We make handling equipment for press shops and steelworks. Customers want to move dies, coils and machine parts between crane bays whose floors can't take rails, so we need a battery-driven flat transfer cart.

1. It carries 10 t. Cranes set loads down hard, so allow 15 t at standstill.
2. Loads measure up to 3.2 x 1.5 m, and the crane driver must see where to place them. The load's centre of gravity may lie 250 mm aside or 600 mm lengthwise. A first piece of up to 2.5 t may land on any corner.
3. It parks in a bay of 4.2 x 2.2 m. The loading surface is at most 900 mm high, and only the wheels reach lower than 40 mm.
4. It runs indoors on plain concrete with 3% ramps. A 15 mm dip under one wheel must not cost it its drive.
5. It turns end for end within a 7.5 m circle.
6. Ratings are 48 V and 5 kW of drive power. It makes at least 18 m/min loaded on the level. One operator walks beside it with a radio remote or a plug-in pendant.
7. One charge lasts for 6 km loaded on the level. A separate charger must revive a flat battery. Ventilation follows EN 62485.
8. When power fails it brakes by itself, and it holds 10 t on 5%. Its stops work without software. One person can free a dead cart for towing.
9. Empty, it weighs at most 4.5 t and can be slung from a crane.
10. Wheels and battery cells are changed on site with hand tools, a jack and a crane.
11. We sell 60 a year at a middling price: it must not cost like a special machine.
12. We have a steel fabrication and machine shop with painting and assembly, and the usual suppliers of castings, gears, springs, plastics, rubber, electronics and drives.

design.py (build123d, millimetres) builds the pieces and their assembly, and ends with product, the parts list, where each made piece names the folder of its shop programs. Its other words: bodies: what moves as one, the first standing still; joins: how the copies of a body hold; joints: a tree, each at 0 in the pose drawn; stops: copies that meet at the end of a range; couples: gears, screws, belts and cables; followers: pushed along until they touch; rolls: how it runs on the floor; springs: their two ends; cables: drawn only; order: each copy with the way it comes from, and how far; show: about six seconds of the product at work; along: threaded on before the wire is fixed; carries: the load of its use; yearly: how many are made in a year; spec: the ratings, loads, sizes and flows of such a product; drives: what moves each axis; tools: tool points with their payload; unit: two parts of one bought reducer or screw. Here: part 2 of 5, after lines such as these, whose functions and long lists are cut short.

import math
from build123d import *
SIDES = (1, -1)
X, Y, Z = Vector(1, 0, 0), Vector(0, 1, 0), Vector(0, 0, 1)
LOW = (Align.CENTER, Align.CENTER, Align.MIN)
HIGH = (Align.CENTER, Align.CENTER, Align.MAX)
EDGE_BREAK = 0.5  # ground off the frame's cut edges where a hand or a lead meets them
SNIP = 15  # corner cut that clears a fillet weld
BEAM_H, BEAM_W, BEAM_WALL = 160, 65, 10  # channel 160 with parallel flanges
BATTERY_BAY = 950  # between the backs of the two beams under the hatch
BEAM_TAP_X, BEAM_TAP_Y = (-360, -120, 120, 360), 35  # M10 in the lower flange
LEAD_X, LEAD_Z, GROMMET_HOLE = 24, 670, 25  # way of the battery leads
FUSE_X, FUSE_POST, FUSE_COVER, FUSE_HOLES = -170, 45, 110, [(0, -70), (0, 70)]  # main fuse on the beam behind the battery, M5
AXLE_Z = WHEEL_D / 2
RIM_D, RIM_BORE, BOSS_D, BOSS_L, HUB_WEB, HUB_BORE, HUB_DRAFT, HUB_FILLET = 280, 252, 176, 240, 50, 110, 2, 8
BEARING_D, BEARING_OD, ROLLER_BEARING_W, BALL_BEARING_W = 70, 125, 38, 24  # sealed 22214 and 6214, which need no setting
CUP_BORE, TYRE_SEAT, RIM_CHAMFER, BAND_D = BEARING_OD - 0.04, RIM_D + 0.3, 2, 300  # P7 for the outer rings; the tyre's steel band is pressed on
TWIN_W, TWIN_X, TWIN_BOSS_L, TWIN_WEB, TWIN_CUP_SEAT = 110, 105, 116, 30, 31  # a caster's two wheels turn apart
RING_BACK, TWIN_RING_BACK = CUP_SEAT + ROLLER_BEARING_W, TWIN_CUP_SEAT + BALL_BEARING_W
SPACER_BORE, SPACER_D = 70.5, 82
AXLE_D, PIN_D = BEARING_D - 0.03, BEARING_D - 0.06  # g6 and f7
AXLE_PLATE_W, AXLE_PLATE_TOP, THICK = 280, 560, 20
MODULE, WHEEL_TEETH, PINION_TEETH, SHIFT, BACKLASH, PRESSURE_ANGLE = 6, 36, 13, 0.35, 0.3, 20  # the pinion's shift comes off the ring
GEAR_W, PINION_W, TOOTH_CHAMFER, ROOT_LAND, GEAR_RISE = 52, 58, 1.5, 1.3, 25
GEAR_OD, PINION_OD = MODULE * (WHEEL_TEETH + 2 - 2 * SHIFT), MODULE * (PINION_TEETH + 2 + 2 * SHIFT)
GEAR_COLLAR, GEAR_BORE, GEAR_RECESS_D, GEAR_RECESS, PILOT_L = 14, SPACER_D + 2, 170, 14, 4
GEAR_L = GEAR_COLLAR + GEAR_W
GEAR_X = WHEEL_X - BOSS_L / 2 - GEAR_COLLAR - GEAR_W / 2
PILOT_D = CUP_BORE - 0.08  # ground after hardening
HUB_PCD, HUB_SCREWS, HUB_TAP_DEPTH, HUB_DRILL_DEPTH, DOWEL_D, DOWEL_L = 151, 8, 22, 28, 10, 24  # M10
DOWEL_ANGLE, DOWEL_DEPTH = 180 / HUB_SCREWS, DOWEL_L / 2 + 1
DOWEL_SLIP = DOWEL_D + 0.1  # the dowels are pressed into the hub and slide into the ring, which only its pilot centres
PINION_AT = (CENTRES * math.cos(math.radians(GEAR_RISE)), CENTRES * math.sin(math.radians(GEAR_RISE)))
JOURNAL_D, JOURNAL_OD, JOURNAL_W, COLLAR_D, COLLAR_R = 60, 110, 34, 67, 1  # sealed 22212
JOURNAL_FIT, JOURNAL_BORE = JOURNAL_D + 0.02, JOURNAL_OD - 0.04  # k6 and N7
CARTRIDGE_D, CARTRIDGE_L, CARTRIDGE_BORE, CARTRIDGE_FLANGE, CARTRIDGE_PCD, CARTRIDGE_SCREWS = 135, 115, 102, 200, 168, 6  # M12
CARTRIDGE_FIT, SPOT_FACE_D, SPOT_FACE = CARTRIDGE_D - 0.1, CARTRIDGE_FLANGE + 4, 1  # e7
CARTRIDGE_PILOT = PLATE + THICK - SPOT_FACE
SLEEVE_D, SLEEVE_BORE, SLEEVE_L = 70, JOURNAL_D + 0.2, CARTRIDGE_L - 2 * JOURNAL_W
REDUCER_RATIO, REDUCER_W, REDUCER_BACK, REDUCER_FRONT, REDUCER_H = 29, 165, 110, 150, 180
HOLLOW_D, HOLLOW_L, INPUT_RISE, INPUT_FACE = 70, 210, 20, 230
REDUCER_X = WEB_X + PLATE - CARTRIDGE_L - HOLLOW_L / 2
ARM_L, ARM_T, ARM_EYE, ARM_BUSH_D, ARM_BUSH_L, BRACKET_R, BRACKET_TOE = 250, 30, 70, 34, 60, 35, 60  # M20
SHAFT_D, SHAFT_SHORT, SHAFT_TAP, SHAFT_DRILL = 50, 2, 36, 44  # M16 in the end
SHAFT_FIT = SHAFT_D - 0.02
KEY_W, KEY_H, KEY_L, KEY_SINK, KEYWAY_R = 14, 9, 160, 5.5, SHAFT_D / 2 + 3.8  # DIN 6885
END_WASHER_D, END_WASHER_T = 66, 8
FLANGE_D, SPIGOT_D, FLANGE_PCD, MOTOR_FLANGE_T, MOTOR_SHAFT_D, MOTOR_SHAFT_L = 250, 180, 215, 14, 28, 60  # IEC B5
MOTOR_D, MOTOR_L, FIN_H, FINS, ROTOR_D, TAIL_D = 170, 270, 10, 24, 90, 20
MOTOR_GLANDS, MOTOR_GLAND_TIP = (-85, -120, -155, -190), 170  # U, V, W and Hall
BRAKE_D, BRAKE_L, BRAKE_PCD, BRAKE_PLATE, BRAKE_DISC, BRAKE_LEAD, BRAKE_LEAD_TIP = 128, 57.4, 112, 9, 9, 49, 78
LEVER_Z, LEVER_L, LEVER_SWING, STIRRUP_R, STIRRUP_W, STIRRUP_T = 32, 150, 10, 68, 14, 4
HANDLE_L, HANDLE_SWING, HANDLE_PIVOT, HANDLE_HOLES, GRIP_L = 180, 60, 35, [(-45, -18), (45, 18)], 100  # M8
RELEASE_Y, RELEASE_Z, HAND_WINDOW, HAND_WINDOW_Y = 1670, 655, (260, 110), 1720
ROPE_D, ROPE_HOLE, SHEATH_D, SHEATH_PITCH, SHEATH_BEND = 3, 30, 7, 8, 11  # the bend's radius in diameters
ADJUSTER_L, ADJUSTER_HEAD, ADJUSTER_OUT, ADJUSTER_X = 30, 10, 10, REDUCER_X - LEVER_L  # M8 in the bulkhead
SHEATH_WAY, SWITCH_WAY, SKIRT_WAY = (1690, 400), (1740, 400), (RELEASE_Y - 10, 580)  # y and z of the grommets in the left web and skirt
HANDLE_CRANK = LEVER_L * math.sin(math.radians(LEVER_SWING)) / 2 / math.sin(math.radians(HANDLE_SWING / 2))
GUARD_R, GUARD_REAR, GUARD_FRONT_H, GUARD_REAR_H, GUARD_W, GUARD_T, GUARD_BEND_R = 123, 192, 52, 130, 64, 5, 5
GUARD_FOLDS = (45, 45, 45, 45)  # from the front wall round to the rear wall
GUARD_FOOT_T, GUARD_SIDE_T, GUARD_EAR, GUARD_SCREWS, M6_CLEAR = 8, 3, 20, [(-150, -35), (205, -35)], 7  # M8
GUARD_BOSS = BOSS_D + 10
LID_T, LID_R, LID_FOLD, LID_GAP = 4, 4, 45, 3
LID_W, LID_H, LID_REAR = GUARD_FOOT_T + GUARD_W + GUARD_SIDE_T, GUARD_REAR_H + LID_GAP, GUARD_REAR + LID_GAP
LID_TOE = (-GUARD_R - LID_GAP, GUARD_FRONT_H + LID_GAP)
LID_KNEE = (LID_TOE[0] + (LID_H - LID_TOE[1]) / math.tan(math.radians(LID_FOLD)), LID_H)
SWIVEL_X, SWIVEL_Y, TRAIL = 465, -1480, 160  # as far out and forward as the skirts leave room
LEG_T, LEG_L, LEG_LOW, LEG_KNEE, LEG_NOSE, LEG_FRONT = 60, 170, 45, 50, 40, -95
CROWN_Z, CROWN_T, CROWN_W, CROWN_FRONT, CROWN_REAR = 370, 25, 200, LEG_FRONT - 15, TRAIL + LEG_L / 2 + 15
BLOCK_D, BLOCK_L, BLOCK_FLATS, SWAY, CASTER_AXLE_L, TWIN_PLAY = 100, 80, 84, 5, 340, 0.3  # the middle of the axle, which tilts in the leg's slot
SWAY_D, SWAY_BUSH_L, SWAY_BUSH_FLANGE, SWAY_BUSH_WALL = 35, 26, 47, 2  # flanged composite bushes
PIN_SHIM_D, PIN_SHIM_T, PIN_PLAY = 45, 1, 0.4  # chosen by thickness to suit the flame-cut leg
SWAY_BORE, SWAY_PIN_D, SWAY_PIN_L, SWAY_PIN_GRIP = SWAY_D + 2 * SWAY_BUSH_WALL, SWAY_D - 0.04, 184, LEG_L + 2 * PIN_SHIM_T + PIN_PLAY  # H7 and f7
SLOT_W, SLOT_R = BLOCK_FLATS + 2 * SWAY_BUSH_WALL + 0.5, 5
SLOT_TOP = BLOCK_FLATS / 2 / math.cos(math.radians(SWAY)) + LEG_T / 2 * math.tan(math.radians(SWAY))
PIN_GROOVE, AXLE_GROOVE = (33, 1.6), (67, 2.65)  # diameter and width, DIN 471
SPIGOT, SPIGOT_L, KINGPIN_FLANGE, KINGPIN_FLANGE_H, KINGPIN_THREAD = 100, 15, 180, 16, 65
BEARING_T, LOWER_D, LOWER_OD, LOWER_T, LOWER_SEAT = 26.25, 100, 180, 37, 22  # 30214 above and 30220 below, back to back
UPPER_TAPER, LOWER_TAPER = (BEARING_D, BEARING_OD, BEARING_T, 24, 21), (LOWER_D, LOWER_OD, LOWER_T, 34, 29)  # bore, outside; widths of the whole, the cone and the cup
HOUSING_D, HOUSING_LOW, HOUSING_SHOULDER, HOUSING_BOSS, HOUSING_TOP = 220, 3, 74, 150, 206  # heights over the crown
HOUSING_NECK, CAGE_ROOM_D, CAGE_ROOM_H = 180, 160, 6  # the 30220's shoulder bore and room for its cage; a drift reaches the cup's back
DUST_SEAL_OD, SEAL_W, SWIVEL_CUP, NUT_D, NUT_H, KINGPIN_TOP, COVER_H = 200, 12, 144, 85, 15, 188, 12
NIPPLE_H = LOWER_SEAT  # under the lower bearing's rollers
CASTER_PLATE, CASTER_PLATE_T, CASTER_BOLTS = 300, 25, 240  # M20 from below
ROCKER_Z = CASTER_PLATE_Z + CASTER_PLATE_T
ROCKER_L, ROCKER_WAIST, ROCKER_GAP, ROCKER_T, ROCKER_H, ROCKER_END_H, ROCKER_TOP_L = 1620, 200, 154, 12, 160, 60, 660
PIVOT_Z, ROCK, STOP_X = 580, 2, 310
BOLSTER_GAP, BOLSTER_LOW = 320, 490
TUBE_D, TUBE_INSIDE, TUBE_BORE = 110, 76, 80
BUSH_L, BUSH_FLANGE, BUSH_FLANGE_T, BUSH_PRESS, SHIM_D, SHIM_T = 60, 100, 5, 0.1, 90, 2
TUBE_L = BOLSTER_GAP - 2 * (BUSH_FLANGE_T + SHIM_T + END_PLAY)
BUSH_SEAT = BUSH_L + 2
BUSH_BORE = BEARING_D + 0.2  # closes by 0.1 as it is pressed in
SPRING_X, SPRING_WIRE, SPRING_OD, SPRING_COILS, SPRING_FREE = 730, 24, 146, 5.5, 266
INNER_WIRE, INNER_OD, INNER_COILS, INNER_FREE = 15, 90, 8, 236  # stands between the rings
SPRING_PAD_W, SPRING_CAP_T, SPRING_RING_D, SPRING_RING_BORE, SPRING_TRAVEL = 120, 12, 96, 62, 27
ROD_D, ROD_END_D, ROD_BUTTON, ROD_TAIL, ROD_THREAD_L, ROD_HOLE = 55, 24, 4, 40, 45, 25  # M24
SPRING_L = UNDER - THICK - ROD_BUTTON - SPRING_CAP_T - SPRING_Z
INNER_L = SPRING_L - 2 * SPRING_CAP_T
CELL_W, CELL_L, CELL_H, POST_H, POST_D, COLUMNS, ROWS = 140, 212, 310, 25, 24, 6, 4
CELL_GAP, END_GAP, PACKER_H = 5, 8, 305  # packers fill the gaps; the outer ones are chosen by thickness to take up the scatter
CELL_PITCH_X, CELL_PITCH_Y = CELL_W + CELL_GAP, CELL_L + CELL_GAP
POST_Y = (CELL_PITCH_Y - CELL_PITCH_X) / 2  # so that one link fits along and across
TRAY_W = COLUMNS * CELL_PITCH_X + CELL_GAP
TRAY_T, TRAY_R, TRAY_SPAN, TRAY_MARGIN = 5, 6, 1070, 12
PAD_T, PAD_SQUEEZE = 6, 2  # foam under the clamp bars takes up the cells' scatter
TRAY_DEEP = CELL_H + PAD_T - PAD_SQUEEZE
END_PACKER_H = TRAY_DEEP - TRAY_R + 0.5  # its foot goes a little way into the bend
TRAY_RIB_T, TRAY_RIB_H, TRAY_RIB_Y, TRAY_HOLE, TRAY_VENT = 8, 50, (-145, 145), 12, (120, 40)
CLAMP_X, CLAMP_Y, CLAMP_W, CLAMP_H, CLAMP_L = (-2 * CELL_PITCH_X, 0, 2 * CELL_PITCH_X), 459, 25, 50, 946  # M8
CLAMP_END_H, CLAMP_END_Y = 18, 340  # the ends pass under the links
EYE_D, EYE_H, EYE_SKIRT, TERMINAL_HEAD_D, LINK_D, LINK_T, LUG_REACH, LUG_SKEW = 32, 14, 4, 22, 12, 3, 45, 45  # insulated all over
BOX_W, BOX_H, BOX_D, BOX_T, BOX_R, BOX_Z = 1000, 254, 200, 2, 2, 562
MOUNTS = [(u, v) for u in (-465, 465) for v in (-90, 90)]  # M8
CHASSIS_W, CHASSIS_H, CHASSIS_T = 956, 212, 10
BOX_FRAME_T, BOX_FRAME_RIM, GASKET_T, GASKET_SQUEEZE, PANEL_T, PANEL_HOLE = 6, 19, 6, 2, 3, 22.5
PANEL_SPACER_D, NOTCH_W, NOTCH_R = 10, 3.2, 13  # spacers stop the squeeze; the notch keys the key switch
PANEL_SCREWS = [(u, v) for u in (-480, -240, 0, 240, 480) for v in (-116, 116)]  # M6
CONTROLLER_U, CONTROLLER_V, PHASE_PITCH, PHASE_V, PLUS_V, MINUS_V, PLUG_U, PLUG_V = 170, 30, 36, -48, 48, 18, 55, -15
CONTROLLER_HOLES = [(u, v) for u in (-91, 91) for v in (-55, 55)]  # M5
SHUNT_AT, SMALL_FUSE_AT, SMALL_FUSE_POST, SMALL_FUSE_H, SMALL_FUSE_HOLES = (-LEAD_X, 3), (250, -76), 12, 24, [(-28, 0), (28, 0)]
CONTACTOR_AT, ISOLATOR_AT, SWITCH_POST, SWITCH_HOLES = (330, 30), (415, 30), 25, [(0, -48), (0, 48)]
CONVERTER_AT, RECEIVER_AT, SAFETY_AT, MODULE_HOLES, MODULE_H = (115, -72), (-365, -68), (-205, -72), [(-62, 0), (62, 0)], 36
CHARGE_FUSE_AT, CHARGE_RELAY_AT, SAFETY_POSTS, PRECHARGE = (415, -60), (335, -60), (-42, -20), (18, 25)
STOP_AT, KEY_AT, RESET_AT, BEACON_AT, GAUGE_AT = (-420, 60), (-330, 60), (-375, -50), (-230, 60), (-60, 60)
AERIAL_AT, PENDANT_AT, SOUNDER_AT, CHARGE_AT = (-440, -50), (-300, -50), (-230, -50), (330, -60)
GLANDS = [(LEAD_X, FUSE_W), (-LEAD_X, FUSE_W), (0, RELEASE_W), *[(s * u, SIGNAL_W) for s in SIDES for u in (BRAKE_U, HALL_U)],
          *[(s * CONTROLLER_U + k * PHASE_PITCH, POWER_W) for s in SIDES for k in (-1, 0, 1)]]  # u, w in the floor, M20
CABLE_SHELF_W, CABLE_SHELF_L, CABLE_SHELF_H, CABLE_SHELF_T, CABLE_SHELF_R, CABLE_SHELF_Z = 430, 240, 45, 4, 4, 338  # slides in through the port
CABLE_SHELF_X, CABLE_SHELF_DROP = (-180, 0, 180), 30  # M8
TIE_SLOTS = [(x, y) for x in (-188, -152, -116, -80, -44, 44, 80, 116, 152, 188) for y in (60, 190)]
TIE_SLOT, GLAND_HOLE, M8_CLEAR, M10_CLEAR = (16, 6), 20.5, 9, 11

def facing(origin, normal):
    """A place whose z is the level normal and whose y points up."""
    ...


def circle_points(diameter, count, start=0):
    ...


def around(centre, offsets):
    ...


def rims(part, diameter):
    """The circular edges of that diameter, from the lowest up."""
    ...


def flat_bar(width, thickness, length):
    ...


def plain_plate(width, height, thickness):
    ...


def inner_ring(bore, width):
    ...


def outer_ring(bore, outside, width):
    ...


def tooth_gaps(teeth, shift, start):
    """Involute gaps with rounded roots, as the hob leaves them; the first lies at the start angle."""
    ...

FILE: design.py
def make_gear_ring():
    """Seats on the hub at z = 0, piloted in the bearing's bore, with a gap on +x."""
    gaps = tooth_gaps(WHEEL_TEETH, -SHIFT, 0)
    with BuildPart() as ring:
        Cylinder(PILOT_D / 2, PILOT_L, align=HIGH)
        Cylinder(BOSS_D / 2, GEAR_L, align=LOW)
        with Locations((0, 0, GEAR_L)):
            Cylinder(GEAR_OD / 2, GEAR_W, align=HIGH)
            Cylinder(GEAR_RECESS_D / 2, GEAR_RECESS, align=HIGH, mode=Mode.SUBTRACT)
        Hole(GEAR_BORE / 2)
        fillet(rims(ring, BOSS_D)[-1], COLLAR_R)
        chamfer(rims(ring, GEAR_OD), TOOTH_CHAMFER)
        chamfer([rims(ring, GEAR_BORE)[0], rims(ring, PILOT_D)[0]], 1)
        extrude(gaps, amount=GEAR_L, dir=Z, mode=Mode.SUBTRACT)
        with Locations(*circle_points(HUB_PCD, HUB_SCREWS)):
            Hole(M10_CLEAR / 2)
        with Locations(*circle_points(HUB_PCD, 2, DOWEL_ANGLE)):  # blind, so that a dowel can't walk out
            Cylinder(DOWEL_SLIP / 2, DOWEL_DEPTH, align=LOW, mode=Mode.SUBTRACT)
    return ring.part


SHAFT_ENDS = (SHAFT_SHORT - HOLLOW_L / 2, GEAR_X + PINION_W / 2 - REDUCER_X)
JOURNAL_ENDS = (HOLLOW_L / 2 + SHAFT_SHORT, HOLLOW_L / 2 + CARTRIDGE_L)


def make_pinion_shaft():
    """The pinion is cut on its shaft, with a tooth on +x; z = 0 is the middle of the reducer's hollow shaft."""
    (low, high), (step, collar), gaps = SHAFT_ENDS, JOURNAL_ENDS, tooth_gaps(PINION_TEETH, SHIFT, 180 / PINION_TEETH)
    with BuildPart() as shaft:
        for diameter, start in ((SHAFT_FIT, low), (JOURNAL_FIT, step), (COLLAR_D, collar), (PINION_OD, high - PINION_W)):
            with Locations((0, 0, start)):
                Cylinder(diameter / 2, high - start, align=LOW)
        fillet([rims(shaft, d)[-1] for d in (SHAFT_FIT, JOURNAL_FIT, COLLAR_D)], COLLAR_R)
        chamfer([rims(shaft, d)[0] for d in (SHAFT_FIT, JOURNAL_FIT)] + rims(shaft, PINION_OD), TOOTH_CHAMFER)
        with BuildSketch(Plane.XY.offset(high)):
            add(gaps)
        extrude(amount=-PINION_W - 2 * COLLAR_R, mode=Mode.SUBTRACT)
        with Locations(Pos(0, 0, low) * Rot(180, 0, 0)):
            Cylinder(8, SHAFT_TAP, align=HIGH, mode=Mode.SUBTRACT)
            Cylinder(7, SHAFT_DRILL, align=HIGH, mode=Mode.SUBTRACT)
        with BuildSketch(Plane((SHAFT_D / 2 - KEY_SINK, 0, 0), x_dir=Z, z_dir=X)):
            SlotOverall(KEY_L, KEY_W)
        extrude(amount=KEY_SINK, mode=Mode.SUBTRACT)
    return shaft.part


def make_pinion_housing():
    """Its flange seats on z = 0 and its pilot points to +z; a bearing goes in from each end."""
    low = CARTRIDGE_PILOT - CARTRIDGE_L
    with BuildPart() as housing:
        with Locations((0, 0, low)):
            Cylinder(CARTRIDGE_FIT / 2, CARTRIDGE_L, align=LOW)
        Cylinder(CARTRIDGE_FLANGE / 2, THICK, align=HIGH)
        Hole(CARTRIDGE_BORE / 2)
        with Locations((0, 0, low), (0, 0, CARTRIDGE_PILOT - JOURNAL_W)):
            Cylinder(JOURNAL_BORE / 2, JOURNAL_W, align=LOW, mode=Mode.SUBTRACT)
        chamfer([rims(housing, d)[k] for d in (CARTRIDGE_FIT, JOURNAL_BORE) for k in (0, -1)], 1)
        with Locations(*circle_points(CARTRIDGE_PCD, CARTRIDGE_SCREWS, 180 / CARTRIDGE_SCREWS)):
            Hole(6.75)
    return housing.part


def make_pinion_inner_ring():
    return inner_ring(JOURNAL_D, JOURNAL_W)


def make_pinion_outer_ring():
    return outer_ring(JOURNAL_D, JOURNAL_OD, JOURNAL_W)


def make_pinion_sleeve():
    with BuildPart() as sleeve:
        Cylinder(SLEEVE_D / 2, SLEEVE_L, align=LOW)
        Hole(SLEEVE_BORE / 2)
        chamfer(rims(sleeve, SLEEVE_BORE), 0.5)
    return sleeve.part


def make_shaft_key():
    with BuildPart() as key:
        with BuildSketch():
            SlotOverall(KEY_L, KEY_W)
        extrude(amount=KEY_H)
        chamfer(key.edges().group_by(Axis.Z)[0] + key.edges().group_by(Axis.Z)[-1], 0.5)
    return key.part


def make_end_washer():
    with BuildPart() as washer:
        with BuildSketch():
            Circle(END_WASHER_D / 2)
            Circle(8.75, mode=Mode.SUBTRACT)
        extrude(amount=END_WASHER_T)
    return washer.part


def guard_outline(inset=0):
    """The pan's rim, from the top of its front wall, round under the gear ring, to the top of its rear wall."""
    facings = [180 + sum(GUARD_FOLDS[:k]) for k in range(len(GUARD_FOLDS))]
    radius, rear, slope = GUARD_R - inset, GUARD_REAR - inset, math.radians(GUARD_FOLDS[-1])
    corners = [X.rotate(Axis.Z, way + fold / 2) * radius / math.cos(math.radians(fold / 2)) for way, fold in zip(facings, GUARD_FOLDS[:-1])]
    return [(-radius, GUARD_FRONT_H), *[(corner.X, corner.Y) for corner in corners], (rear, (rear * math.cos(slope) - radius) / math.sin(slope)), (rear, GUARD_REAR_H)]


def make_guard_rim():
    """A folded strip; the wheel's axis is x."""
    with BuildPart() as rim:
        with BuildSketch(Plane.YZ) as section:
            Polygon(*guard_outline(), *reversed(guard_outline(GUARD_T)), align=None)
            for inset, radius in ((0, GUARD_BEND_R + GUARD_T), (GUARD_T, GUARD_BEND_R)):
                fillet([section.vertices().sort_by_distance(corner)[0] for corner in guard_outline(inset)[1:-1]], radius)
        extrude(amount=GUARD_W / 2, both=True)
        with Locations(facing((0, GUARD_REAR, PINION_AT[1]), Y)):  # for the nipple that greases the teeth
            Cylinder(NIPPLE_D / 2, GUARD_T, align=HIGH, mode=Mode.SUBTRACT)
    return rim.part


def make_guard_lid():
    """Covers both gears; the wheel's axis is x."""
    toe, knee = Vector(LID_TOE), Vector(LID_KNEE)
    outer_toe, outer_knee = toe + Y.rotate(Axis.Z, LID_FOLD) * LID_T, knee + Vector(-math.tan(math.radians(LID_FOLD / 2)), 1) * LID_T
    with BuildPart() as lid:
        with BuildSketch(Plane.YZ) as section:
            Polygon(toe, knee, (LID_REAR, LID_H), (LID_REAR, LID_H + LID_T), outer_knee, outer_toe, align=None)
            for corner, radius in ((outer_knee, LID_R + LID_T), (knee, LID_R)):
                fillet(section.vertices().sort_by_distance(corner)[0], radius)
        extrude(amount=LID_W / 2, both=True)
    return lid.part


def make_guard_tongue():
    """Hangs from the lid into the pan's slot, over the wheel's boss."""
    rear = GUARD_BOSS / 2 - LID_GAP
    with BuildPart() as tongue:
        with BuildSketch() as outline:
            Polygon(LID_TOE, (rear, LID_TOE[1]), (rear, LID_H), LID_KNEE, align=None)
            Circle(GUARD_BOSS / 2, mode=Mode.SUBTRACT)
            fillet(outline.vertices(), LID_R)
        extrude(amount=GUARD_SIDE_T)
    return tongue.part


def make_guard_side():
    """Slotted to pass the gear ring's collar as the pan is lifted in."""
    with BuildPart() as plate:
        with BuildSketch() as side:
            Polygon(*guard_outline(), (0, GUARD_REAR_H), (0, GUARD_FRONT_H), align=None)
            with Locations((0, GUARD_REAR_H)):
                SlotCenterToCenter(2 * GUARD_REAR_H, GUARD_BOSS, rotation=90, mode=Mode.SUBTRACT)
            fillet(side.vertices().filter_by(lambda v: abs(v.Y) > 1), GUARD_BEND_R + GUARD_T)
        extrude(amount=GUARD_SIDE_T)
    return plate.part


def make_guard_foot():
    """Lies on the inner web, and closes the pan below it; slotted for the axle's spacer and the pinion's collar."""
    (front, level), (rear, _) = GUARD_SCREWS
    with BuildPart() as plate:
        with BuildSketch() as side:
            Polygon(*guard_outline(), (LID_KNEE[0], GUARD_REAR_H), align=None)
            fillet(side.vertices(), GUARD_BEND_R + GUARD_T)
            with Locations(((front + rear) / 2, level)):
                SlotCenterToCenter(rear - front, 2 * GUARD_EAR)
            for (y, z), width in (((0, 0), SPACER_D + 10), (PINION_AT, COLLAR_D + 10)):
                with Locations((y, z + GUARD_REAR_H)):
                    SlotCenterToCenter(2 * GUARD_REAR_H, width, rotation=90, mode=Mode.SUBTRACT)
            with Locations(*GUARD_SCREWS):
                Circle(4, mode=Mode.SUBTRACT)
        extrude(amount=GUARD_FOOT_T)
    return plate.part


# ---------------------------------------------------------------- gear motors

GEAR_D, INPUT_D, INPUT_COLLAR, INPUT_COLLAR_Z = 160, 50, 72, 40  # inside the reducer
INPUT_PLANE = Plane((0, -INPUT_FACE, INPUT_RISE), x_dir=X, z_dir=Y)


def make_reducer_housing():
    """The output axis is x; the motor's flange faces -y, and the torque arm with its rubber bush points up."""
    with BuildPart() as housing:
        with BuildSketch(Plane.YZ) as side:
            with Locations((-REDUCER_FRONT, -REDUCER_BACK)):
                Rectangle(REDUCER_FRONT + REDUCER_BACK, REDUCER_H + REDUCER_BACK, align=(Align.MIN, Align.MIN))
            fillet(side.vertices().group_by(Axis.Y)[0], 60)
        extrude(amount=REDUCER_W / 2, both=True)
        with BuildSketch(Plane.YZ):
            Polygon((-ARM_EYE, REDUCER_H), (ARM_EYE, REDUCER_H), (ARM_EYE / 2 - 2, ARM_L), (2 - ARM_EYE / 2, ARM_L), align=None)
        extrude(amount=ARM_T / 2, both=True)
        with Locations(Location((0, 0, ARM_L), (0, 90, 0))):
            Cylinder(ARM_EYE / 2, ARM_BUSH_L - 6)
            Cylinder(ARM_BUSH_D / 2, ARM_BUSH_L)
            Cylinder(10.2, ARM_BUSH_L, mode=Mode.SUBTRACT)
        Cylinder(65, HOLLOW_L - 10, rotation=(0, 90, 0))
        with Locations(INPUT_PLANE):
            Cylinder(FLANGE_D / 2, 18, align=LOW)
            Cone(95, 62, INPUT_FACE - REDUCER_FRONT + 25, align=LOW)
            Cylinder(SPIGOT_D / 2, 5, align=LOW, mode=Mode.SUBTRACT)
            Cylinder(INPUT_D / 2 + 0.05, INPUT_FACE - 60, align=LOW, mode=Mode.SUBTRACT)
            with Locations((0, 0, INPUT_COLLAR_Z)):
                Cylinder(INPUT_COLLAR / 2 + 0.05, 20.1, mode=Mode.SUBTRACT)
            with Locations(*circle_points(FLANGE_PCD, 4, 45)):
                Cylinder(6, 18, align=LOW, mode=Mode.SUBTRACT)
        Cylinder(GEAR_D / 2 + 8, REDUCER_W - 30, rotation=(0, 90, 0), mode=Mode.SUBTRACT)
        Cylinder(HOLLOW_D / 2 + 0.05, HOLLOW_L, rotation=(0, 90, 0), mode=Mode.SUBTRACT)
    return housing.part


def make_reducer_output():
    """The hollow shaft, 50 H7, with the last wheel between its shoulders."""
    with BuildPart() as output:
        Cylinder(HOLLOW_D / 2, HOLLOW_L)
        Cylinder(HOLLOW_D / 2 + 10, REDUCER_W - 30.2)
        Cylinder(GEAR_D / 2, 45)
        Hole(SHAFT_D / 2)
        Box(KEYWAY_R, KEY_W, HOLLOW_L, align=(Align.MIN, Align.CENTER, Align.CENTER), mode=Mode.SUBTRACT)
    return output.part


def make_reducer_input():
    """The keyed sleeve that takes the motor's shaft, with its bearing; z = 0 is the motor's flange."""
    with BuildPart() as sleeve:
        with Locations((0, 0, 6)):
            Cylinder(INPUT_D / 2, INPUT_FACE - GEAR_D / 2 - 7, align=LOW)
        with Locations((0, 0, INPUT_COLLAR_Z)):
            Cylinder(INPUT_COLLAR / 2, 20)
        Cylinder(MOTOR_SHAFT_D / 2, MOTOR_SHAFT_L + 2, align=LOW, mode=Mode.SUBTRACT)
        Box(MOTOR_SHAFT_D / 2 + 3.3, 8, MOTOR_SHAFT_L + 2, align=(Align.MIN, Align.CENTER, Align.MIN), mode=Mode.SUBTRACT)
    return sleeve.part


def make_motor_stator():
    """Finned frame with its B5 flange on z = 0 and its terminal box toward +x."""
    with BuildPart() as stator:
        Cylinder(MOTOR_D / 2, MOTOR_L, align=HIGH)
        with Locations((0, 0, -MOTOR_L / 2 - 10)):
            with PolarLocations(MOTOR_D / 2, FINS):
                Box(2 * FIN_H, 4, MOTOR_L - 70)
        Cylinder(FLANGE_D / 2, MOTOR_FLANGE_T, align=HIGH)
        Cylinder(SPIGOT_D / 2 - 0.02, 4, align=LOW)
        with Locations((MOTOR_D / 2 + 25, 0, sum(MOTOR_GLANDS) / 4)):
            Box(80, 80, 155)
        with Locations(*[Location((MOTOR_GLAND_TIP, 0, z), (0, 90, 0)) for z in MOTOR_GLANDS]):
            Cylinder(12, 22, align=HIGH)
        with Locations((0, 0, -MOTOR_L / 2)):
            Cylinder(ROTOR_D / 2 + 1, MOTOR_L - 60, mode=Mode.SUBTRACT)
        Hole(15.05)
        with Locations(*circle_points(FLANGE_PCD, 4, 45)):
            Hole(7.25, MOTOR_FLANGE_T)
        with Locations(*[(x, y, -MOTOR_L) for x, y in circle_points(BRAKE_PCD, 3, 60)]):
            Cylinder(3, 15, align=LOW, mode=Mode.SUBTRACT)
    return stator.part


def make_motor_rotor():
    """Magnet rotor on its shaft, with the keys for reducer and brake."""
    with BuildPart() as rotor:
        Cylinder(15, MOTOR_L, align=HIGH)
        Cylinder(MOTOR_SHAFT_D / 2, MOTOR_SHAFT_L, align=LOW)
        Cylinder(TAIL_D / 2, MOTOR_L + 40, align=HIGH)
        with Locations((0, 0, -MOTOR_L / 2)):
            Cylinder(20, MOTOR_L - 60.2)
            Cylinder(ROTOR_D / 2, MOTOR_L - 90)
        with Locations((MOTOR_SHAFT_D / 2 - 0.5, 0, 32)):
            Box(7, 8, 45)
        with Locations((TAIL_D / 2 - 0.5, 0, -MOTOR_L - 20)):
            Box(6, 6, 20)
    return rotor.part


def make_hall_board():
    with BuildPart() as board:
        Cylinder(ROTOR_D / 2 + 1, 1.6, align=LOW)
        Hole(22)
        with PolarLocations(38, 3):
            Box(4, 4, 12, align=LOW)
    return board.part


def make_brake_body():
    """Bolts on at z = 0: friction plate, armature and coil on three sleeves; the lead is toward +x, and the lever's two pins lie along x."""
    screws = circle_points(BRAKE_PCD, 3, 60)
    with BuildPart() as body:
        Cylinder(BRAKE_D / 2, BRAKE_L, align=LOW)
        chamfer(body.edges().group_by(Axis.Z)[-1], 1.5)
        with Locations(Location((0, 0, LEVER_Z), (0, 90, 0))):
            Cylinder(4, 2 * (STIRRUP_R + STIRRUP_T))
            Cylinder(7, 2 * STIRRUP_R - 0.2)
        with Locations((0, 0, BRAKE_PLATE)):
            Cylinder(BRAKE_D / 2 - 13, BRAKE_DISC, align=LOW, mode=Mode.SUBTRACT)
        Hole(17.5)
        with Locations(Location((BRAKE_LEAD_TIP, 0, BRAKE_LEAD), (0, 90, 0))):
            Cylinder(6, 16, align=HIGH)
        with Locations(*screws):
            Hole(3.2)
    return body.part


def make_brake_lever():
    """A stirrup round the brake, hinged on x, with its arm toward +y and an eye for the rope."""
    with BuildPart() as lever:
        with BuildSketch():
            Circle(STIRRUP_R + STIRRUP_T)
            Circle(STIRRUP_R, mode=Mode.SUBTRACT)
            split(bisect_by=Plane.ZX)
            with GridLocations(2 * STIRRUP_R + STIRRUP_T, 0, 2, 1):
                Rectangle(STIRRUP_T, STIRRUP_W / 2 + 2, align=(Align.CENTER, Align.MAX))
        extrude(amount=STIRRUP_W / 2, both=True)
        with BuildSketch():
            with Locations((0, STIRRUP_R + 1)):
                Rectangle(10, LEVER_L - STIRRUP_R - 1, align=(Align.CENTER, Align.MIN))
            with Locations((0, LEVER_L)):
                Circle(9)
        extrude(amount=4, both=True)
        with Locations((0, LEVER_L)):
            Hole(ROPE_D / 2)
        Cylinder(4.05, BRAKE_D + 40, rotation=(0, 90, 0), mode=Mode.SUBTRACT)
    return lever.part


def make_brake_disc():
    with BuildPart() as disc:
        with Locations((0, 0, BRAKE_PLATE)):
            Cylinder(BRAKE_D / 2 - 14, BRAKE_DISC, align=LOW)
            Cylinder(17, 20, align=LOW)
        Hole(TAIL_D / 2)
        Box(TAIL_D / 2 + 2.8, 6, BRAKE_L, align=(Align.MIN, Align.CENTER, Align.MIN), mode=Mode.SUBTRACT)
    return disc.part


ROPE_PIN = X.rotate(Axis.Z, -HANDLE_SWING / 2) * HANDLE_CRANK  # on the handle, from its pivot
HANDLE_AT = Vector(-ROPE_PIN.X, HANDLE_PIVOT)
RELEASE_BASE_T, SWITCH_AT, SWITCH_TOP = 4, Vector(SKIRT_WAY[0] - RELEASE_Y, HANDLE_PIVOT), 40  # the handle's base and its switch


def make_release_base():
    """Bolts on at y = 0, where the sheaths end on it: two cheeks for the handle's pin, and the switch; the return spring is not drawn"""
    with BuildPart() as base:
        with BuildSketch(Plane.XZ):
            RectangleRounded(114, 60, 5)
            with GridLocations(SHEATH_PITCH, 0, 2, 1):
                Circle(ROPE_D / 2 + 0.5, mode=Mode.SUBTRACT)
            with Locations(*HANDLE_HOLES):
                Circle(M8_CLEAR / 2, mode=Mode.SUBTRACT)
        extrude(amount=-RELEASE_BASE_T)
        with BuildSketch(Plane.XY.offset(16), Plane.XY.offset(-20)):
            with Locations((HANDLE_AT.X - 8, 0)):
                Rectangle(50, HANDLE_PIVOT + 15, align=(Align.MIN, Align.MIN))
        extrude(amount=4)
        with Locations(HANDLE_AT):
            Cylinder(5, 40)
        with Locations(SWITCH_AT + Z * SWITCH_TOP):
            Box(30, 20, SWITCH_TOP - 20, align=HIGH)
    return base.part


def make_release_handle():
    """Hinged on z, and lying along +x while the brakes hold."""
    with BuildPart() as handle:
        Cylinder(12, 31.6)
        with BuildSketch():
            with Locations((HANDLE_L / 2, 0)):
                SlotCenterToCenter(HANDLE_L, 14)
            with Locations(ROPE_PIN / 2):
                SlotCenterToCenter(HANDLE_CRANK, 16, rotation=-HANDLE_SWING / 2)
        extrude(amount=6, both=True)
        with Locations(Location((HANDLE_L + 10, 0, 0), (0, 90, 0))):
            Cylinder(13, GRIP_L, align=HIGH)
        Hole(5.05)
    return handle.part


def make_cable_adjuster():
    """A hollow screw; the sheath ends in its head."""
    with BuildPart() as adjuster:
        add(hex_bolt(8, ADJUSTER_L, 13, ADJUSTER_HEAD))
        Hole(ROPE_D / 2 + 0.25)
        with Locations((0, 0, ADJUSTER_HEAD)):
            Hole(SHEATH_D / 2 + 0.1, ADJUSTER_HEAD - 3)
    return adjuster.part


# ---------------------------------------------------------------- casters and rocker

def make_fork_crown():
    with BuildPart() as crown:
        with BuildSketch():
            with Locations((0, (CROWN_FRONT + CROWN_REAR) / 2)):
                RectangleRounded(CROWN_W, CROWN_REAR - CROWN_FRONT, 20)
            Circle(SPIGOT / 2 + 0.25, mode=Mode.SUBTRACT)
        extrude(amount=CROWN_T)
    return crown.part


def leg_outline(stock=0):
    """The fork leg's side, with the axle at the origin and stock left in its slot."""
    top, front, half = CROWN_Z - AXLE_Z, LEG_FRONT - TRAIL, LEG_L / 2
    with BuildSketch() as outline:
        Polygon((front, top), (front, top - LEG_NOSE), (-half, LEG_KNEE), (-half, -LEG_LOW), (half, -LEG_LOW), (half, top), align=None)
        fillet(outline.vertices().filter_by(lambda v: v.Y < top), 15)
        with Locations((0, SLOT_TOP - stock)):
            RectangleRounded(SLOT_W - 2 * stock, LEG_L, SLOT_R, align=(Align.CENTER, Align.MAX), mode=Mode.SUBTRACT)
    return outline.sketch


def make_fork_leg():
    """Stands between the twins and straddles their axle; the slot's roof stops the axle's tilt."""
    outline = leg_outline()
    with BuildPart() as leg:
        extrude(outline, amount=LEG_T, dir=Z)
        with Locations(facing((0, 0, LEG_T / 2), X)):
            Hole(SWAY_D / 2)
        chamfer(rims(leg, SWAY_D).sort_by(Axis.X)[0], 1)
    return leg.part


TWIN_SHOULDER = TWIN_X - TWIN_RING_BACK
AXLE_GROOVE_AT = TWIN_X + TWIN_RING_BACK + TWIN_PLAY + SHIM_T


def grooves(at, diameter, width):
    """The two circlip grooves of a shaft along z, whose inner flanks lie at plus and minus that distance."""
    with BuildPart() as rings:
        with Locations((0, 0, at), (0, 0, -at - width)):
            Cylinder(diameter, width, align=LOW)
        Hole(diameter / 2)
    return rings.part


def make_caster_axle():
    """Lies along z, and tilts on a pin along x; the flat on +y meets the stop."""
    with BuildPart() as axle:
        for diameter, length in ((AXLE_D, CASTER_AXLE_L), (SPACER_D, 2 * TWIN_SHOULDER), (BLOCK_D, BLOCK_L)):
            Cylinder(diameter / 2, length)
        fillet(rims(axle, AXLE_D)[1:-1], COLLAR_R)
        chamfer([rims(axle, d)[k] for d in (AXLE_D, BLOCK_D) for k in (0, -1)], 1)
        add(grooves(AXLE_GROOVE_AT, *AXLE_GROOVE), mode=Mode.SUBTRACT)
        with PolarLocations(BLOCK_FLATS / 2, 3, angular_range=270):
            Box(BLOCK_D, BLOCK_D, BLOCK_L, align=(Align.MIN, Align.CENTER, Align.CENTER), mode=Mode.SUBTRACT)
        with Locations(Rot(0, 90, 0)):
            Hole(SWAY_BORE / 2)
        chamfer(rims(axle, SWAY_BORE), SWAY_BUSH_WALL)
    return axle.part


def make_pendulum_pin():
    with BuildPart() as pin:
        Cylinder(SWAY_PIN_D / 2, SWAY_PIN_L)
        chamfer(rims(pin, SWAY_PIN_D), 1)
        add(grooves(SWAY_PIN_GRIP / 2, *PIN_GROOVE), mode=Mode.SUBTRACT)
    return pin.part


def make_pin_shim():
    return washer(SWAY_D + 0.2, PIN_SHIM_D, PIN_SHIM_T)

def make_pendulum_bush():
    """The flange stands on z = 0. It takes its size from its bore, and is drawn so"""
    with BuildPart() as bush:
        Cylinder(SWAY_BUSH_FLANGE / 2, SWAY_BUSH_WALL, align=LOW)
        Cylinder(SWAY_BORE / 2, SWAY_BUSH_L - SWAY_BUSH_WALL, align=HIGH)
        Hole(SWAY_D / 2)
        chamfer(rims(bush, SWAY_BORE)[0], 0.5)
        fillet(rims(bush, SWAY_D)[-1], 0.9 * SWAY_BUSH_WALL)
    return bush.part


def circlip(groove, thickness, width, lug, gap, hole):
    """DIN 471, as it sits in its groove, from z = 0 up; it thins toward its gap at -y."""
    inner, across = groove / 2, gap / 2 + hole
    with BuildPart() as ring:
        with BuildSketch() as flat:
            with Locations((0, 0.2 * width)):
                Circle(inner + 0.8 * width)
            with Locations((-across, -0.6 * inner), (across, -0.6 * inner)):
                Rectangle(2 * hole, inner + lug, align=(Align.CENTER, Align.MAX))
            Circle(inner + lug, mode=Mode.INTERSECT)
            Circle(inner, mode=Mode.SUBTRACT)
            Rectangle(gap, inner + 2 * lug, align=(Align.CENTER, Align.MAX), mode=Mode.SUBTRACT)
            fillet(flat.vertices(), 0.15 * width)
            with Locations(*[(s * across, -math.sqrt((inner + lug - hole) ** 2 - across ** 2)) for s in SIDES]):
                Circle(hole / 2, mode=Mode.SUBTRACT)
        extrude(amount=thickness)
    return ring.part


def make_pin_circlip():
    return circlip(PIN_GROOVE[0], 1.5, 3.9, 5.6, 5, 2.5)


def make_axle_circlip():
    return circlip(AXLE_GROOVE[0], 2.5, 6.6, 8.1, 7.7, 3)


KINGPIN_SEAT_TOP, LOWER_CUP = SWIVEL_CUP + BEARING_T - 2, LOWER_SEAT + LOWER_T
KINGPIN_RELIEF, KINGPIN_RELIEF_D, KINGPIN_FILLET, KINGPIN_STEP_D, KINGPIN_WAIST = 4, 62, 6, 120, 90
KINGPIN_WAIST_TOP, LOWER_FIT, LOWER_BORE = SWIVEL_CUP - 12, LOWER_D + 0.02, LOWER_OD - 0.04  # k6 and P7
GREASE_ROOM_D, GREASE_ROOM_TOP = LOWER_OD + 6, NIPPLE_H + 7
NECK_TOP, CAGE_ROOM_TOP, CAGE_ROOM_CONE = HOUSING_SHOULDER + CASTER_PLATE_T - 1, LOWER_CUP + CAGE_ROOM_H, (CAGE_ROOM_D - HUB_BORE) / 2


def make_kingpin():
    """Stands on the crown at z = 0: spigot, flange for the seal, step and seat of the lower cone, waist, seat of the upper cone, and M65 x 2."""
    with BuildPart() as pin:
        Cylinder(SPIGOT / 2, SPIGOT_L, align=HIGH)
        for diameter, top in ((KINGPIN_FLANGE, KINGPIN_FLANGE_H), (KINGPIN_STEP_D, LOWER_SEAT), (LOWER_FIT, LOWER_CUP), (KINGPIN_WAIST, KINGPIN_WAIST_TOP),
                              (AXLE_D, KINGPIN_SEAT_TOP), (KINGPIN_RELIEF_D, KINGPIN_TOP)):
            Cylinder(diameter / 2, top, align=LOW)
        fillet(rims(pin, AXLE_D)[0], KINGPIN_FILLET)
        fillet([rims(pin, d)[0] for d in (LOWER_FIT, KINGPIN_WAIST)], COLLAR_R)
        with Locations((0, 0, KINGPIN_SEAT_TOP + KINGPIN_RELIEF)):
            Cylinder(KINGPIN_THREAD / 2, KINGPIN_TOP - KINGPIN_SEAT_TOP - KINGPIN_RELIEF, align=LOW)
        chamfer([rims(pin, d)[-1] for d in (KINGPIN_FLANGE, LOWER_FIT, AXLE_D)] + [rims(pin, SPIGOT)[0]], 1)
        chamfer(rims(pin, KINGPIN_THREAD)[-1], 1.5)
    return pin.part


def make_swivel_housing():
    """Heights count from the crown. From below: dust seal, room for grease, lower cup, room for its cage, upper cup and cover."""
    with BuildPart() as housing:
        with Locations((0, 0, HOUSING_LOW)):
            for diameter, top in ((HOUSING_D, HOUSING_SHOULDER), (HOUSING_NECK, NECK_TOP), (HOUSING_BOSS, HOUSING_TOP)):
                Cylinder(diameter / 2, top - HOUSING_LOW, align=LOW)
        Hole(HUB_BORE / 2)
        for diameter, top in ((DUST_SEAL_OD, HOUSING_LOW + SEAL_W), (GREASE_ROOM_D, GREASE_ROOM_TOP), (LOWER_BORE, LOWER_CUP), (CAGE_ROOM_D, CAGE_ROOM_TOP)):
            Cylinder(diameter / 2, top, align=LOW, mode=Mode.SUBTRACT)
        with Locations((0, 0, CAGE_ROOM_TOP)):
            Cone(CAGE_ROOM_D / 2, HUB_BORE / 2, CAGE_ROOM_CONE, align=LOW, mode=Mode.SUBTRACT)
        with Locations((0, 0, SWIVEL_CUP)):
            Cylinder(CUP_BORE / 2, HOUSING_TOP, align=LOW, mode=Mode.SUBTRACT)
        chamfer([rims(housing, d)[0] for d in (HOUSING_D, DUST_SEAL_OD, LOWER_BORE)] + [rims(housing, d)[-1] for d in (HOUSING_NECK, HOUSING_BOSS, CUP_BORE)], 1)
        with Locations(facing((HOUSING_D / 2, 0, NIPPLE_H), X)):
            Cylinder(5, 20, align=HIGH, mode=Mode.SUBTRACT)
    return housing.part


RACE, RACE_SLOPE, ROLLER, ROLLERS = 0.412, 0.29, 0.05, 20  # inside a taper bearing; race and roller radii as shares of its outside
ROLLER_LEAN = math.atan(RACE_SLOPE)


def roller_circle(outside, cup):
    """The radius and the level of the rollers' middles."""
    level = cup / 2 + 2
    return RACE * outside + RACE_SLOPE * level - ROLLER * outside / math.cos(ROLLER_LEAN), level


def taper_cup(bore, outside, width, cone, cup):
    """Its back lies on z = 0."""
    with BuildPart() as ring:
        Cylinder(outside / 2, cup, align=LOW)
        chamfer(rims(ring, outside)[0], 1.5)
        Cone(RACE * outside, RACE * outside + RACE_SLOPE * cup, cup, align=LOW, mode=Mode.SUBTRACT)
    return ring.part


def taper_cone(bore, outside, width, cone, cup):
    """Its back lies at the bearing's full width."""
    rib, _ = roller_circle(outside, cup)
    track = [(RACE * outside + RACE_SLOPE * z - (2 * ROLLER * outside + 0.02) / math.cos(ROLLER_LEAN), z) for z in (width - cone, cup + 1)]
    with BuildPart() as ring:
        with BuildSketch(Plane.XZ):
            Polygon((bore / 2, width - cone), *track, (rib, cup + 1), (rib, width), (bore / 2, width), align=None)
        revolve(axis=Axis.Z)
        chamfer(rims(ring, bore)[-1], 1.5)
    return ring.part


def taper_rollers(bore, outside, width, cone, cup):
    radius, level = roller_circle(outside, cup)
    with BuildPart() as rollers:
        with Locations((0, 0, level)):
            Cylinder(radius + 2.5, 4)
            Hole(radius + 1)
            with PolarLocations(radius, ROLLERS):
                Cylinder(ROLLER * outside, 0.7 * cup, rotation=(0, math.degrees(ROLLER_LEAN), 0))
    return rollers.part


def make_bearing_cup():
    return taper_cup(*UPPER_TAPER)


def make_bearing_cone():
    return taper_cone(*UPPER_TAPER)


def make_bearing_rollers():
    return taper_rollers(*UPPER_TAPER)


def make_lower_cup():
    return taper_cup(*LOWER_TAPER)


def make_lower_cone():
    return taper_cone(*LOWER_TAPER)


def make_lower_rollers():
    return taper_rollers(*LOWER_TAPER)


def make_dust_seal():
    """Its air side lies on z = 0. Lip and rubber case are drawn as fitted, without their oversize"""
    r, big = KINGPIN_FLANGE / 2, DUST_SEAL_OD / 2
    with BuildPart() as seal:
        with BuildSketch(Plane.XZ):
            Polygon((r + 2.5, 0), (big, 0), (big, SEAL_W), (big - 2.5, SEAL_W), (big - 2.5, 3), (r + 4, 3), (r + 4, SEAL_W - 1), (r + 2.5, SEAL_W - 1), (r, 9), (r, 8.5), (r + 2.5, 3), align=None)
        revolve(axis=Axis.Z)
    return seal.part


def make_kingpin_nut():
    with BuildPart() as nut:
        Cylinder(NUT_D / 2, NUT_H, align=LOW)
        Hole(KINGPIN_THREAD / 2)
        with PolarLocations(NUT_D / 2, 4):
            Box(6, 7, NUT_H, align=LOW, mode=Mode.SUBTRACT)
    return nut.part


def make_swivel_cover():
    with BuildPart() as cover:
        Cylinder(BEARING_OD / 2, COVER_H, align=HIGH)
        with Locations((0, 0, -2.5)):
            Cylinder(BEARING_OD / 2 - 2.5, COVER_H, align=HIGH, mode=Mode.SUBTRACT)
    return cover.part


NIPPLE_D, NIPPLE_DEEP, NIPPLE_FLATS, NIPPLE_BODY, NIPPLE_HEAD, NIPPLE_HEAD_H = 10, 5.5, 11, 3, 6.5, 7.5  # DIN 71412 A


def make_grease_nipple():
    with BuildPart() as nipple:
        Cylinder(NIPPLE_D / 2, NIPPLE_DEEP, align=HIGH)
        chamfer(nipple.edges().group_by(Axis.Z)[0], 0.6)
        with BuildSketch():
            RegularPolygon(NIPPLE_FLATS / 2, 6, major_radius=False, rotation=30)
        extrude(amount=NIPPLE_BODY)
        with BuildSketch(Plane.XZ):
            with Locations((0, NIPPLE_BODY)):
                Polygon((0, 0), (3, 0), (2.45, 1.4), (2.45, 2.8), (NIPPLE_HEAD / 2, 3.8), (NIPPLE_HEAD / 2, 4.9), (1.6, NIPPLE_HEAD_H), (0, NIPPLE_HEAD_H), align=None)
        revolve(axis=Axis.Z)
        with Locations((0, 0, NIPPLE_BODY + NIPPLE_HEAD_H)):
            Hole(1, 0.5)
        with Locations((0, 0, -NIPPLE_DEEP)):
            Cylinder(1.25, NIPPLE_DEEP + NIPPLE_BODY, align=LOW, mode=Mode.SUBTRACT)
    return nipple.part


CASTER_HOLES = [(x * CASTER_BOLTS / 2, y * CASTER_BOLTS / 2) for x in SIDES for y in SIDES]


def make_caster_plate():
    with BuildPart() as plate:
        with BuildSketch():
            RectangleRounded(CASTER_PLATE, CASTER_PLATE, 20)
            Circle(HOUSING_NECK / 2 + 0.25, mode=Mode.SUBTRACT)
            with Locations(*CASTER_HOLES):
                Circle(11, mode=Mode.SUBTRACT)
        extrude(amount=CASTER_PLATE_T)
    return plate.part


def make_rocker_base():
    """The lower flange, which widens to a tapped pad for each caster and guides the springs' rods; the middle hole reaches the pivot's grease nipple."""
    with BuildPart() as base:
        with BuildSketch() as outline:
            Rectangle(ROCKER_L, ROCKER_WAIST)
            with GridLocations(2 * SWIVEL_X, 0, 2, 1):
                Rectangle(CASTER_PLATE, CASTER_PLATE)
            fillet(outline.vertices(), 20)
            with GridLocations(2 * SWIVEL_X, 0, 2, 1):
                Circle(HOUSING_BOSS / 2 + 0.5, mode=Mode.SUBTRACT)
                with Locations(*CASTER_HOLES):
                    Circle(10, mode=Mode.SUBTRACT)
            with GridLocations(2 * SPRING_X, 0, 2, 1):
                Circle(ROD_HOLE / 2, mode=Mode.SUBTRACT)
            Circle(20, mode=Mode.SUBTRACT)
        extrude(amount=THICK)
    return base.part


def make_rocker_cheek():
    end = ROCKER_L / 2 - 15
    with BuildPart() as cheek:
        with BuildSketch():
            Polygon((-end, 0), (end, 0), (end, ROCKER_END_H), (ROCKER_TOP_L / 2, ROCKER_H), (-ROCKER_TOP_L / 2, ROCKER_H), (-end, ROCKER_END_H), align=None)
            with Locations((0, PIVOT_Z - ROCKER_Z - THICK)):
                Circle(TUBE_D / 2 + 0.1, mode=Mode.SUBTRACT)
        extrude(amount=ROCKER_T)
    return cheek.part


def make_rocker_top():
    return plain_plate(ROCKER_TOP_L, ROCKER_WAIST, ROCKER_T)


def make_pivot_tube():
    with BuildPart() as tube:
        Cylinder(TUBE_D / 2, TUBE_L)
        Hole(TUBE_INSIDE / 2)
        with Locations(Pos(0, 0, TUBE_L / 2), Pos(0, 0, -TUBE_L / 2) * Rot(180, 0, 0)):
            Cylinder(TUBE_BORE / 2, BUSH_SEAT, align=HIGH, mode=Mode.SUBTRACT)
        chamfer([rims(tube, TUBE_BORE)[k] for k in (0, -1)], 1)
        with Locations(facing((0, -TUBE_D / 2, 0), -Y)):
            Cylinder(5, 20, align=HIGH, mode=Mode.SUBTRACT)
    return tube.part


def make_pivot_bush():
    """The flange stands on z = 0."""
    with BuildPart() as bush:
        Cylinder(BUSH_FLANGE / 2, BUSH_FLANGE_T, align=LOW)
        Cylinder((TUBE_BORE + BUSH_PRESS) / 2, BUSH_L, align=HIGH)
        Hole(BUSH_BORE / 2)
        chamfer(bush.edges().filter_by(GeomType.CIRCLE).group_by(Axis.Z)[0] + bush.edges().filter_by(GeomType.CIRCLE).group_by(Axis.Z)[-1], 1)
    return bush.part


def make_rocker_spring():
    return washer(SPRING_OD - 2 * SPRING_WIRE, SPRING_OD, SPRING_L)


def make_inner_spring():
    return washer(INNER_OD - 2 * INNER_WIRE, INNER_OD, INNER_L)


def make_spring_rod():
    """The spring stands on z = 0. The rod's button touches the pad under the deck, its nut sets that, and its shoulder ends the stroke."""
    low, high = -THICK - ROD_TAIL, SPRING_L + SPRING_CAP_T + ROD_BUTTON
    with BuildPart() as rod:
        with Locations((0, 0, low)):
            Cylinder(ROD_END_D / 2, high - low, align=LOW)
        with Locations((0, 0, SPRING_TRAVEL)):
            Cylinder(ROD_D / 2, SPRING_L - SPRING_TRAVEL, align=LOW)
        chamfer([rims(rod, ROD_END_D)[k] for k in (0, -1)], 2)
    return rod.part


def make_spring_cap():
    return washer(ROD_END_D + 0.5, SPRING_OD, SPRING_CAP_T)


def make_spring_ring():
    """Centres one end of the outer spring, and seats the inner one."""
    return washer(SPRING_RING_BORE, SPRING_RING_D, SPRING_CAP_T)


def make_spring_pad():
    return flat_bar(SPRING_PAD_W, THICK, BOLSTER_GAP)


# ---------------------------------------------------------------- battery

TRAY_BOLTS = [(x, s * (BATTERY_BAY / 2 + BEAM_TAP_Y)) for s in SIDES for x in BEAM_TAP_X]
CLAMP_SCREWS = [(x, s * CLAMP_Y) for s in SIDES for x in CLAMP_X]
TRAY_WIDTH = TRAY_W + 2 * (TRAY_T + TRAY_MARGIN)
STACK_W, STACK_L = COLUMNS * CELL_PITCH_X - CELL_GAP, ROWS * CELL_PITCH_Y - CELL_GAP
TRAY_INNER = STACK_L + 2 * END_GAP  # the cells stand clear of the bends
COLUMN_GAPS = [(k - COLUMNS / 2) * CELL_PITCH_X for k in range(COLUMNS + 1)]
ROW_GAPS = [(k - ROWS / 2) * CELL_PITCH_Y for k in range(1, ROWS)]


def make_battery_tray():
    """A hat section; the floor's upper face lies on z = 0."""
    wall, top = TRAY_INNER / 2, TRAY_DEEP
    with BuildPart() as tray:
        with BuildSketch(Plane.YZ) as section:
            half = [(wall + TRAY_T, -TRAY_T), (wall + TRAY_T, top - TRAY_T), (TRAY_SPAN / 2, top - TRAY_T), (TRAY_SPAN / 2, top), (wall, top), (wall, 0)]
            Polygon(*half, *[(-y, z) for y, z in reversed(half)], align=None)
            for corners, radius in (((half[0], half[4]), TRAY_R + TRAY_T), ((half[1], half[5]), TRAY_R)):
                fillet([section.vertices().sort_by_distance((s * y, z))[0] for y, z in corners for s in SIDES], radius)
        extrude(amount=TRAY_WIDTH / 2, both=True)
        with Locations((0, 0, top)):
            with Locations(*TRAY_BOLTS):
                Hole(TRAY_HOLE / 2, TRAY_T)
            with Locations(*CLAMP_SCREWS):
                Hole(M8_CLEAR / 2, TRAY_T)
    return tray.part


def make_tray_side():
    with BuildPart() as side:
        with BuildSketch() as outline:
            Rectangle(TRAY_INNER, CELL_H - 20, align=(Align.CENTER, Align.MIN))
            chamfer(outline.vertices().group_by(Axis.Y)[0], SNIP)  # drains
            with Locations((0, CELL_H / 2)):
                with GridLocations(CELL_PITCH_Y, 0, ROWS, 1):  # vents
                    SlotOverall(*TRAY_VENT, mode=Mode.SUBTRACT)
        extrude(amount=TRAY_T)
    return side.part


def make_tray_rib():
    return flat_bar(TRAY_RIB_T, TRAY_RIB_H, TRAY_WIDTH)


def packer(length, notches, edge, windows=0):
    """Stands on y = 0; its notches, in the edge at that height, halve into the packers that cross it."""
    with BuildPart() as sheet:
        with BuildSketch():
            Rectangle(length, PACKER_H, align=(Align.CENTER, Align.MIN))
            with Locations(*[(along, edge) for along in notches]):
                Rectangle(CELL_GAP + 1, PACKER_H + 2, mode=Mode.SUBTRACT)
            if windows:
                with Locations((0, CELL_H / 2)):
                    with GridLocations(CELL_PITCH_Y, 0, windows, 1):
                        SlotOverall(*TRAY_VENT, mode=Mode.SUBTRACT)
        extrude(amount=CELL_GAP)
    return sheet.part


def make_long_packer():
    return packer(STACK_L, ROW_GAPS, 0, ROWS)


def make_cross_packer():
    return packer(STACK_W, COLUMN_GAPS[1:-1], PACKER_H)


def make_end_packer():
    """Shut in between the tray's bend and the clamp bars."""
    return plain_plate(TRAY_W - 1, END_PACKER_H, END_GAP)


def make_cell():
    """The plus post is toward +y."""
    with BuildPart() as cell:
        with BuildSketch():
            RectangleRounded(CELL_W, CELL_L, 6)
        extrude(amount=CELL_H)
        with Locations((0, 0, CELL_H)):
            Cylinder(14, 12, align=LOW)
            with GridLocations(0, 2 * POST_Y, 1, 2):
                Cylinder(POST_D / 2, POST_H, align=LOW)
            with Locations((0, POST_Y, 0)):
                Cylinder(POST_D / 2 + 4, 4, align=LOW)
        with Locations((0, 0, CELL_H + POST_H)):
            with GridLocations(0, 2 * POST_Y, 1, 2):
                Hole(4, 16)
    return cell.part


def make_clamp_bar():
    """Stands on edge, on y = 0."""
    with BuildPart() as bar:
        with BuildSketch() as outline:
            half = [(CLAMP_L / 2, 0), (CLAMP_L / 2, CLAMP_END_H), (CLAMP_END_Y, CLAMP_END_H), (CLAMP_END_Y + CLAMP_END_H - CLAMP_H, CLAMP_H)]
            Polygon(*half, *[(-x, y) for x, y in reversed(half)], align=None)
            fillet(outline.vertices().filter_by(lambda v: abs(v.X) < CLAMP_Y), 15)
        extrude(amount=CLAMP_W)
        with Locations(*[facing((s * CLAMP_Y, CLAMP_END_H, CLAMP_W / 2), Y) for s in SIDES]):
            Hole(M8_CLEAR / 2)
    return bar.part


def make_clamp_pad():
    return plain_plate(CLAMP_W, STACK_L, PAD_T)


def insulated_eyes(spots, lead):
    """Moulded eyes that seal on the posts at z = 0 and round their bolts' heads, on a lead that runs along x."""
    with BuildPart() as eyes:
        with Locations(Location((lead[0], 0, EYE_H / 2), (0, 90, 0))):
            Cylinder(LINK_D / 2, lead[1] - lead[0], align=LOW)
        with Locations(*[(x, 0, -EYE_SKIRT) for x in spots]):
            Cylinder(EYE_D / 2, EYE_SKIRT + EYE_H, align=LOW)
            Cylinder(POST_D / 2 + 0.1, EYE_SKIRT, align=LOW, mode=Mode.SUBTRACT)
            Hole(4.2)
        with Locations(*[(x, 0, LINK_T) for x in spots]):
            Cylinder(TERMINAL_HEAD_D / 2 + 0.1, EYE_H, align=LOW, mode=Mode.SUBTRACT)
    return eyes.part


def make_cell_link():
    ends = (-CELL_PITCH_X / 2, CELL_PITCH_X / 2)
    return insulated_eyes(ends, ends)


def make_cable_lug():
    return insulated_eyes([0], (0, LUG_REACH))


def make_grommet():
    """The flange stands on z = 0; the barb at the other end snaps behind the web."""
    r = GROMMET_HOLE / 2
    with BuildPart() as grommet:
        with BuildSketch(Plane.XZ):
            Polygon((8, 3), (r + 4, 3), (r + 4, 0), (r, 0), (r, -BEAM_WALL), (r + 1, -BEAM_WALL), (r - 1, -BEAM_WALL - 4), (8, -BEAM_WALL - 4), align=None)
        revolve(axis=Axis.Z)
    return grommet.part


def make_cable_shelf():
    """Its upper face lies on z = 0, and the back of the flange that bolts behind the bulkhead on y = 0."""
    with BuildPart() as shelf:
        with BuildSketch(Plane.YZ) as section:
            Polygon((0, 0), (0, -CABLE_SHELF_H), (CABLE_SHELF_T, -CABLE_SHELF_H), (CABLE_SHELF_T, -CABLE_SHELF_T), (CABLE_SHELF_L, -CABLE_SHELF_T), (CABLE_SHELF_L, 0), align=None)
            fillet(section.vertices().sort_by_distance((0, 0))[0], CABLE_SHELF_R + CABLE_SHELF_T)
            fillet(section.vertices().sort_by_distance((CABLE_SHELF_T, -CABLE_SHELF_T))[0], CABLE_SHELF_R)
        extrude(amount=CABLE_SHELF_W / 2, both=True)
        with BuildSketch():
            with Locations(*TIE_SLOTS):
                SlotOverall(*TIE_SLOT, rotation=90)
        extrude(amount=-CABLE_SHELF_T, mode=Mode.SUBTRACT)
        with BuildSketch(Plane.XZ):
            with Locations(*[(x, -CABLE_SHELF_DROP) for x in CABLE_SHELF_X]):
                Circle(M8_CLEAR / 2)
        extrude(amount=-CABLE_SHELF_T, mode=Mode.SUBTRACT)
        across = shelf.edges().filter_by(Axis.X)
        chamfer(across.group_by(Axis.Y)[-1] + across.group_by(Axis.Z)[0], EDGE_BREAK)  # both ends, which the leads pass
    return shelf.part


# ---------------------------------------------------------------- control box

CONTROLLERS = [(-s * CONTROLLER_U, CONTROLLER_V) for s in SIDES]
UNIT_SCREWS = [spot for centres, holes in ((CONTROLLERS, CONTROLLER_HOLES), ([SHUNT_AT], FUSE_HOLES), ((SMALL_FUSE_AT, CHARGE_FUSE_AT, CHARGE_RELAY_AT), SMALL_FUSE_HOLES),
                                           ((CONTACTOR_AT, ISOLATOR_AT), SWITCH_HOLES), ((CONVERTER_AT, RECEIVER_AT, SAFETY_AT), MODULE_HOLES))
               for centre in centres for spot in around(centre, holes)]
PANEL_DEVICES = [STOP_AT, KEY_AT, RESET_AT, BEACON_AT, AERIAL_AT, PENDANT_AT, SOUNDER_AT, ISOLATOR_AT]
GAUGE_D, CHARGE_D, CHARGE_HEAD, CHARGE_H, DEVICE_DEEP, STOP_TRAVEL, RESET_TRAVEL = 52, 48, 56, 30, 47, 5, 4


def make_box_shell():
    """Roof, back and floor in one; the back's outer face lies on z = 0."""
    with BuildPart() as shell:
        with BuildSketch(Plane.YZ):
            for inset, mode in ((0, Mode.ADD), (BOX_T, Mode.SUBTRACT)):
                with Locations((0, inset)):
                    RectangleRounded(BOX_H - 2 * inset, 2 * BOX_D, BOX_R + BOX_T - inset, align=(Align.CENTER, Align.MIN), mode=mode)
            Rectangle(BOX_H, 2 * BOX_D, mode=Mode.INTERSECT)
        extrude(amount=BOX_W / 2 - BOX_T, both=True)
        with Locations(*MOUNTS):
            Hole(M8_CLEAR / 2, BOX_T)
        with BuildSketch(Plane.XZ.offset(BOX_H / 2)):
            with Locations(*[(u, w + BOX_T + CHASSIS_T) for u, w in GLANDS]):
                Circle(GLAND_HOLE / 2)
        extrude(amount=-BOX_T, mode=Mode.SUBTRACT)
    return shell.part


def make_box_end():
    with BuildPart() as end:
        with BuildSketch() as outline:
            Rectangle(BOX_D, BOX_H)
            fillet(outline.vertices().group_by(Axis.X)[0], BOX_R + BOX_T)
        extrude(amount=BOX_T)
    return end.part


def box_rim(thickness, hole):
    with BuildPart() as rim:
        with BuildSketch():
            RectangleRounded(BOX_W, BOX_H, 3)
            RectangleRounded(BOX_W - 2 * BOX_FRAME_RIM, BOX_H - 2 * BOX_FRAME_RIM, 4, mode=Mode.SUBTRACT)
            with Locations(*PANEL_SCREWS):
                Circle(hole / 2, mode=Mode.SUBTRACT)
        extrude(amount=thickness)
    return rim.part


def make_box_frame():
    return box_rim(BOX_FRAME_T, 6)


def make_panel_gasket():
    return box_rim(GASKET_T, PANEL_SPACER_D)


def make_panel_spacer():
    return washer(6.4, PANEL_SPACER_D, GASKET_T - GASKET_SQUEEZE)
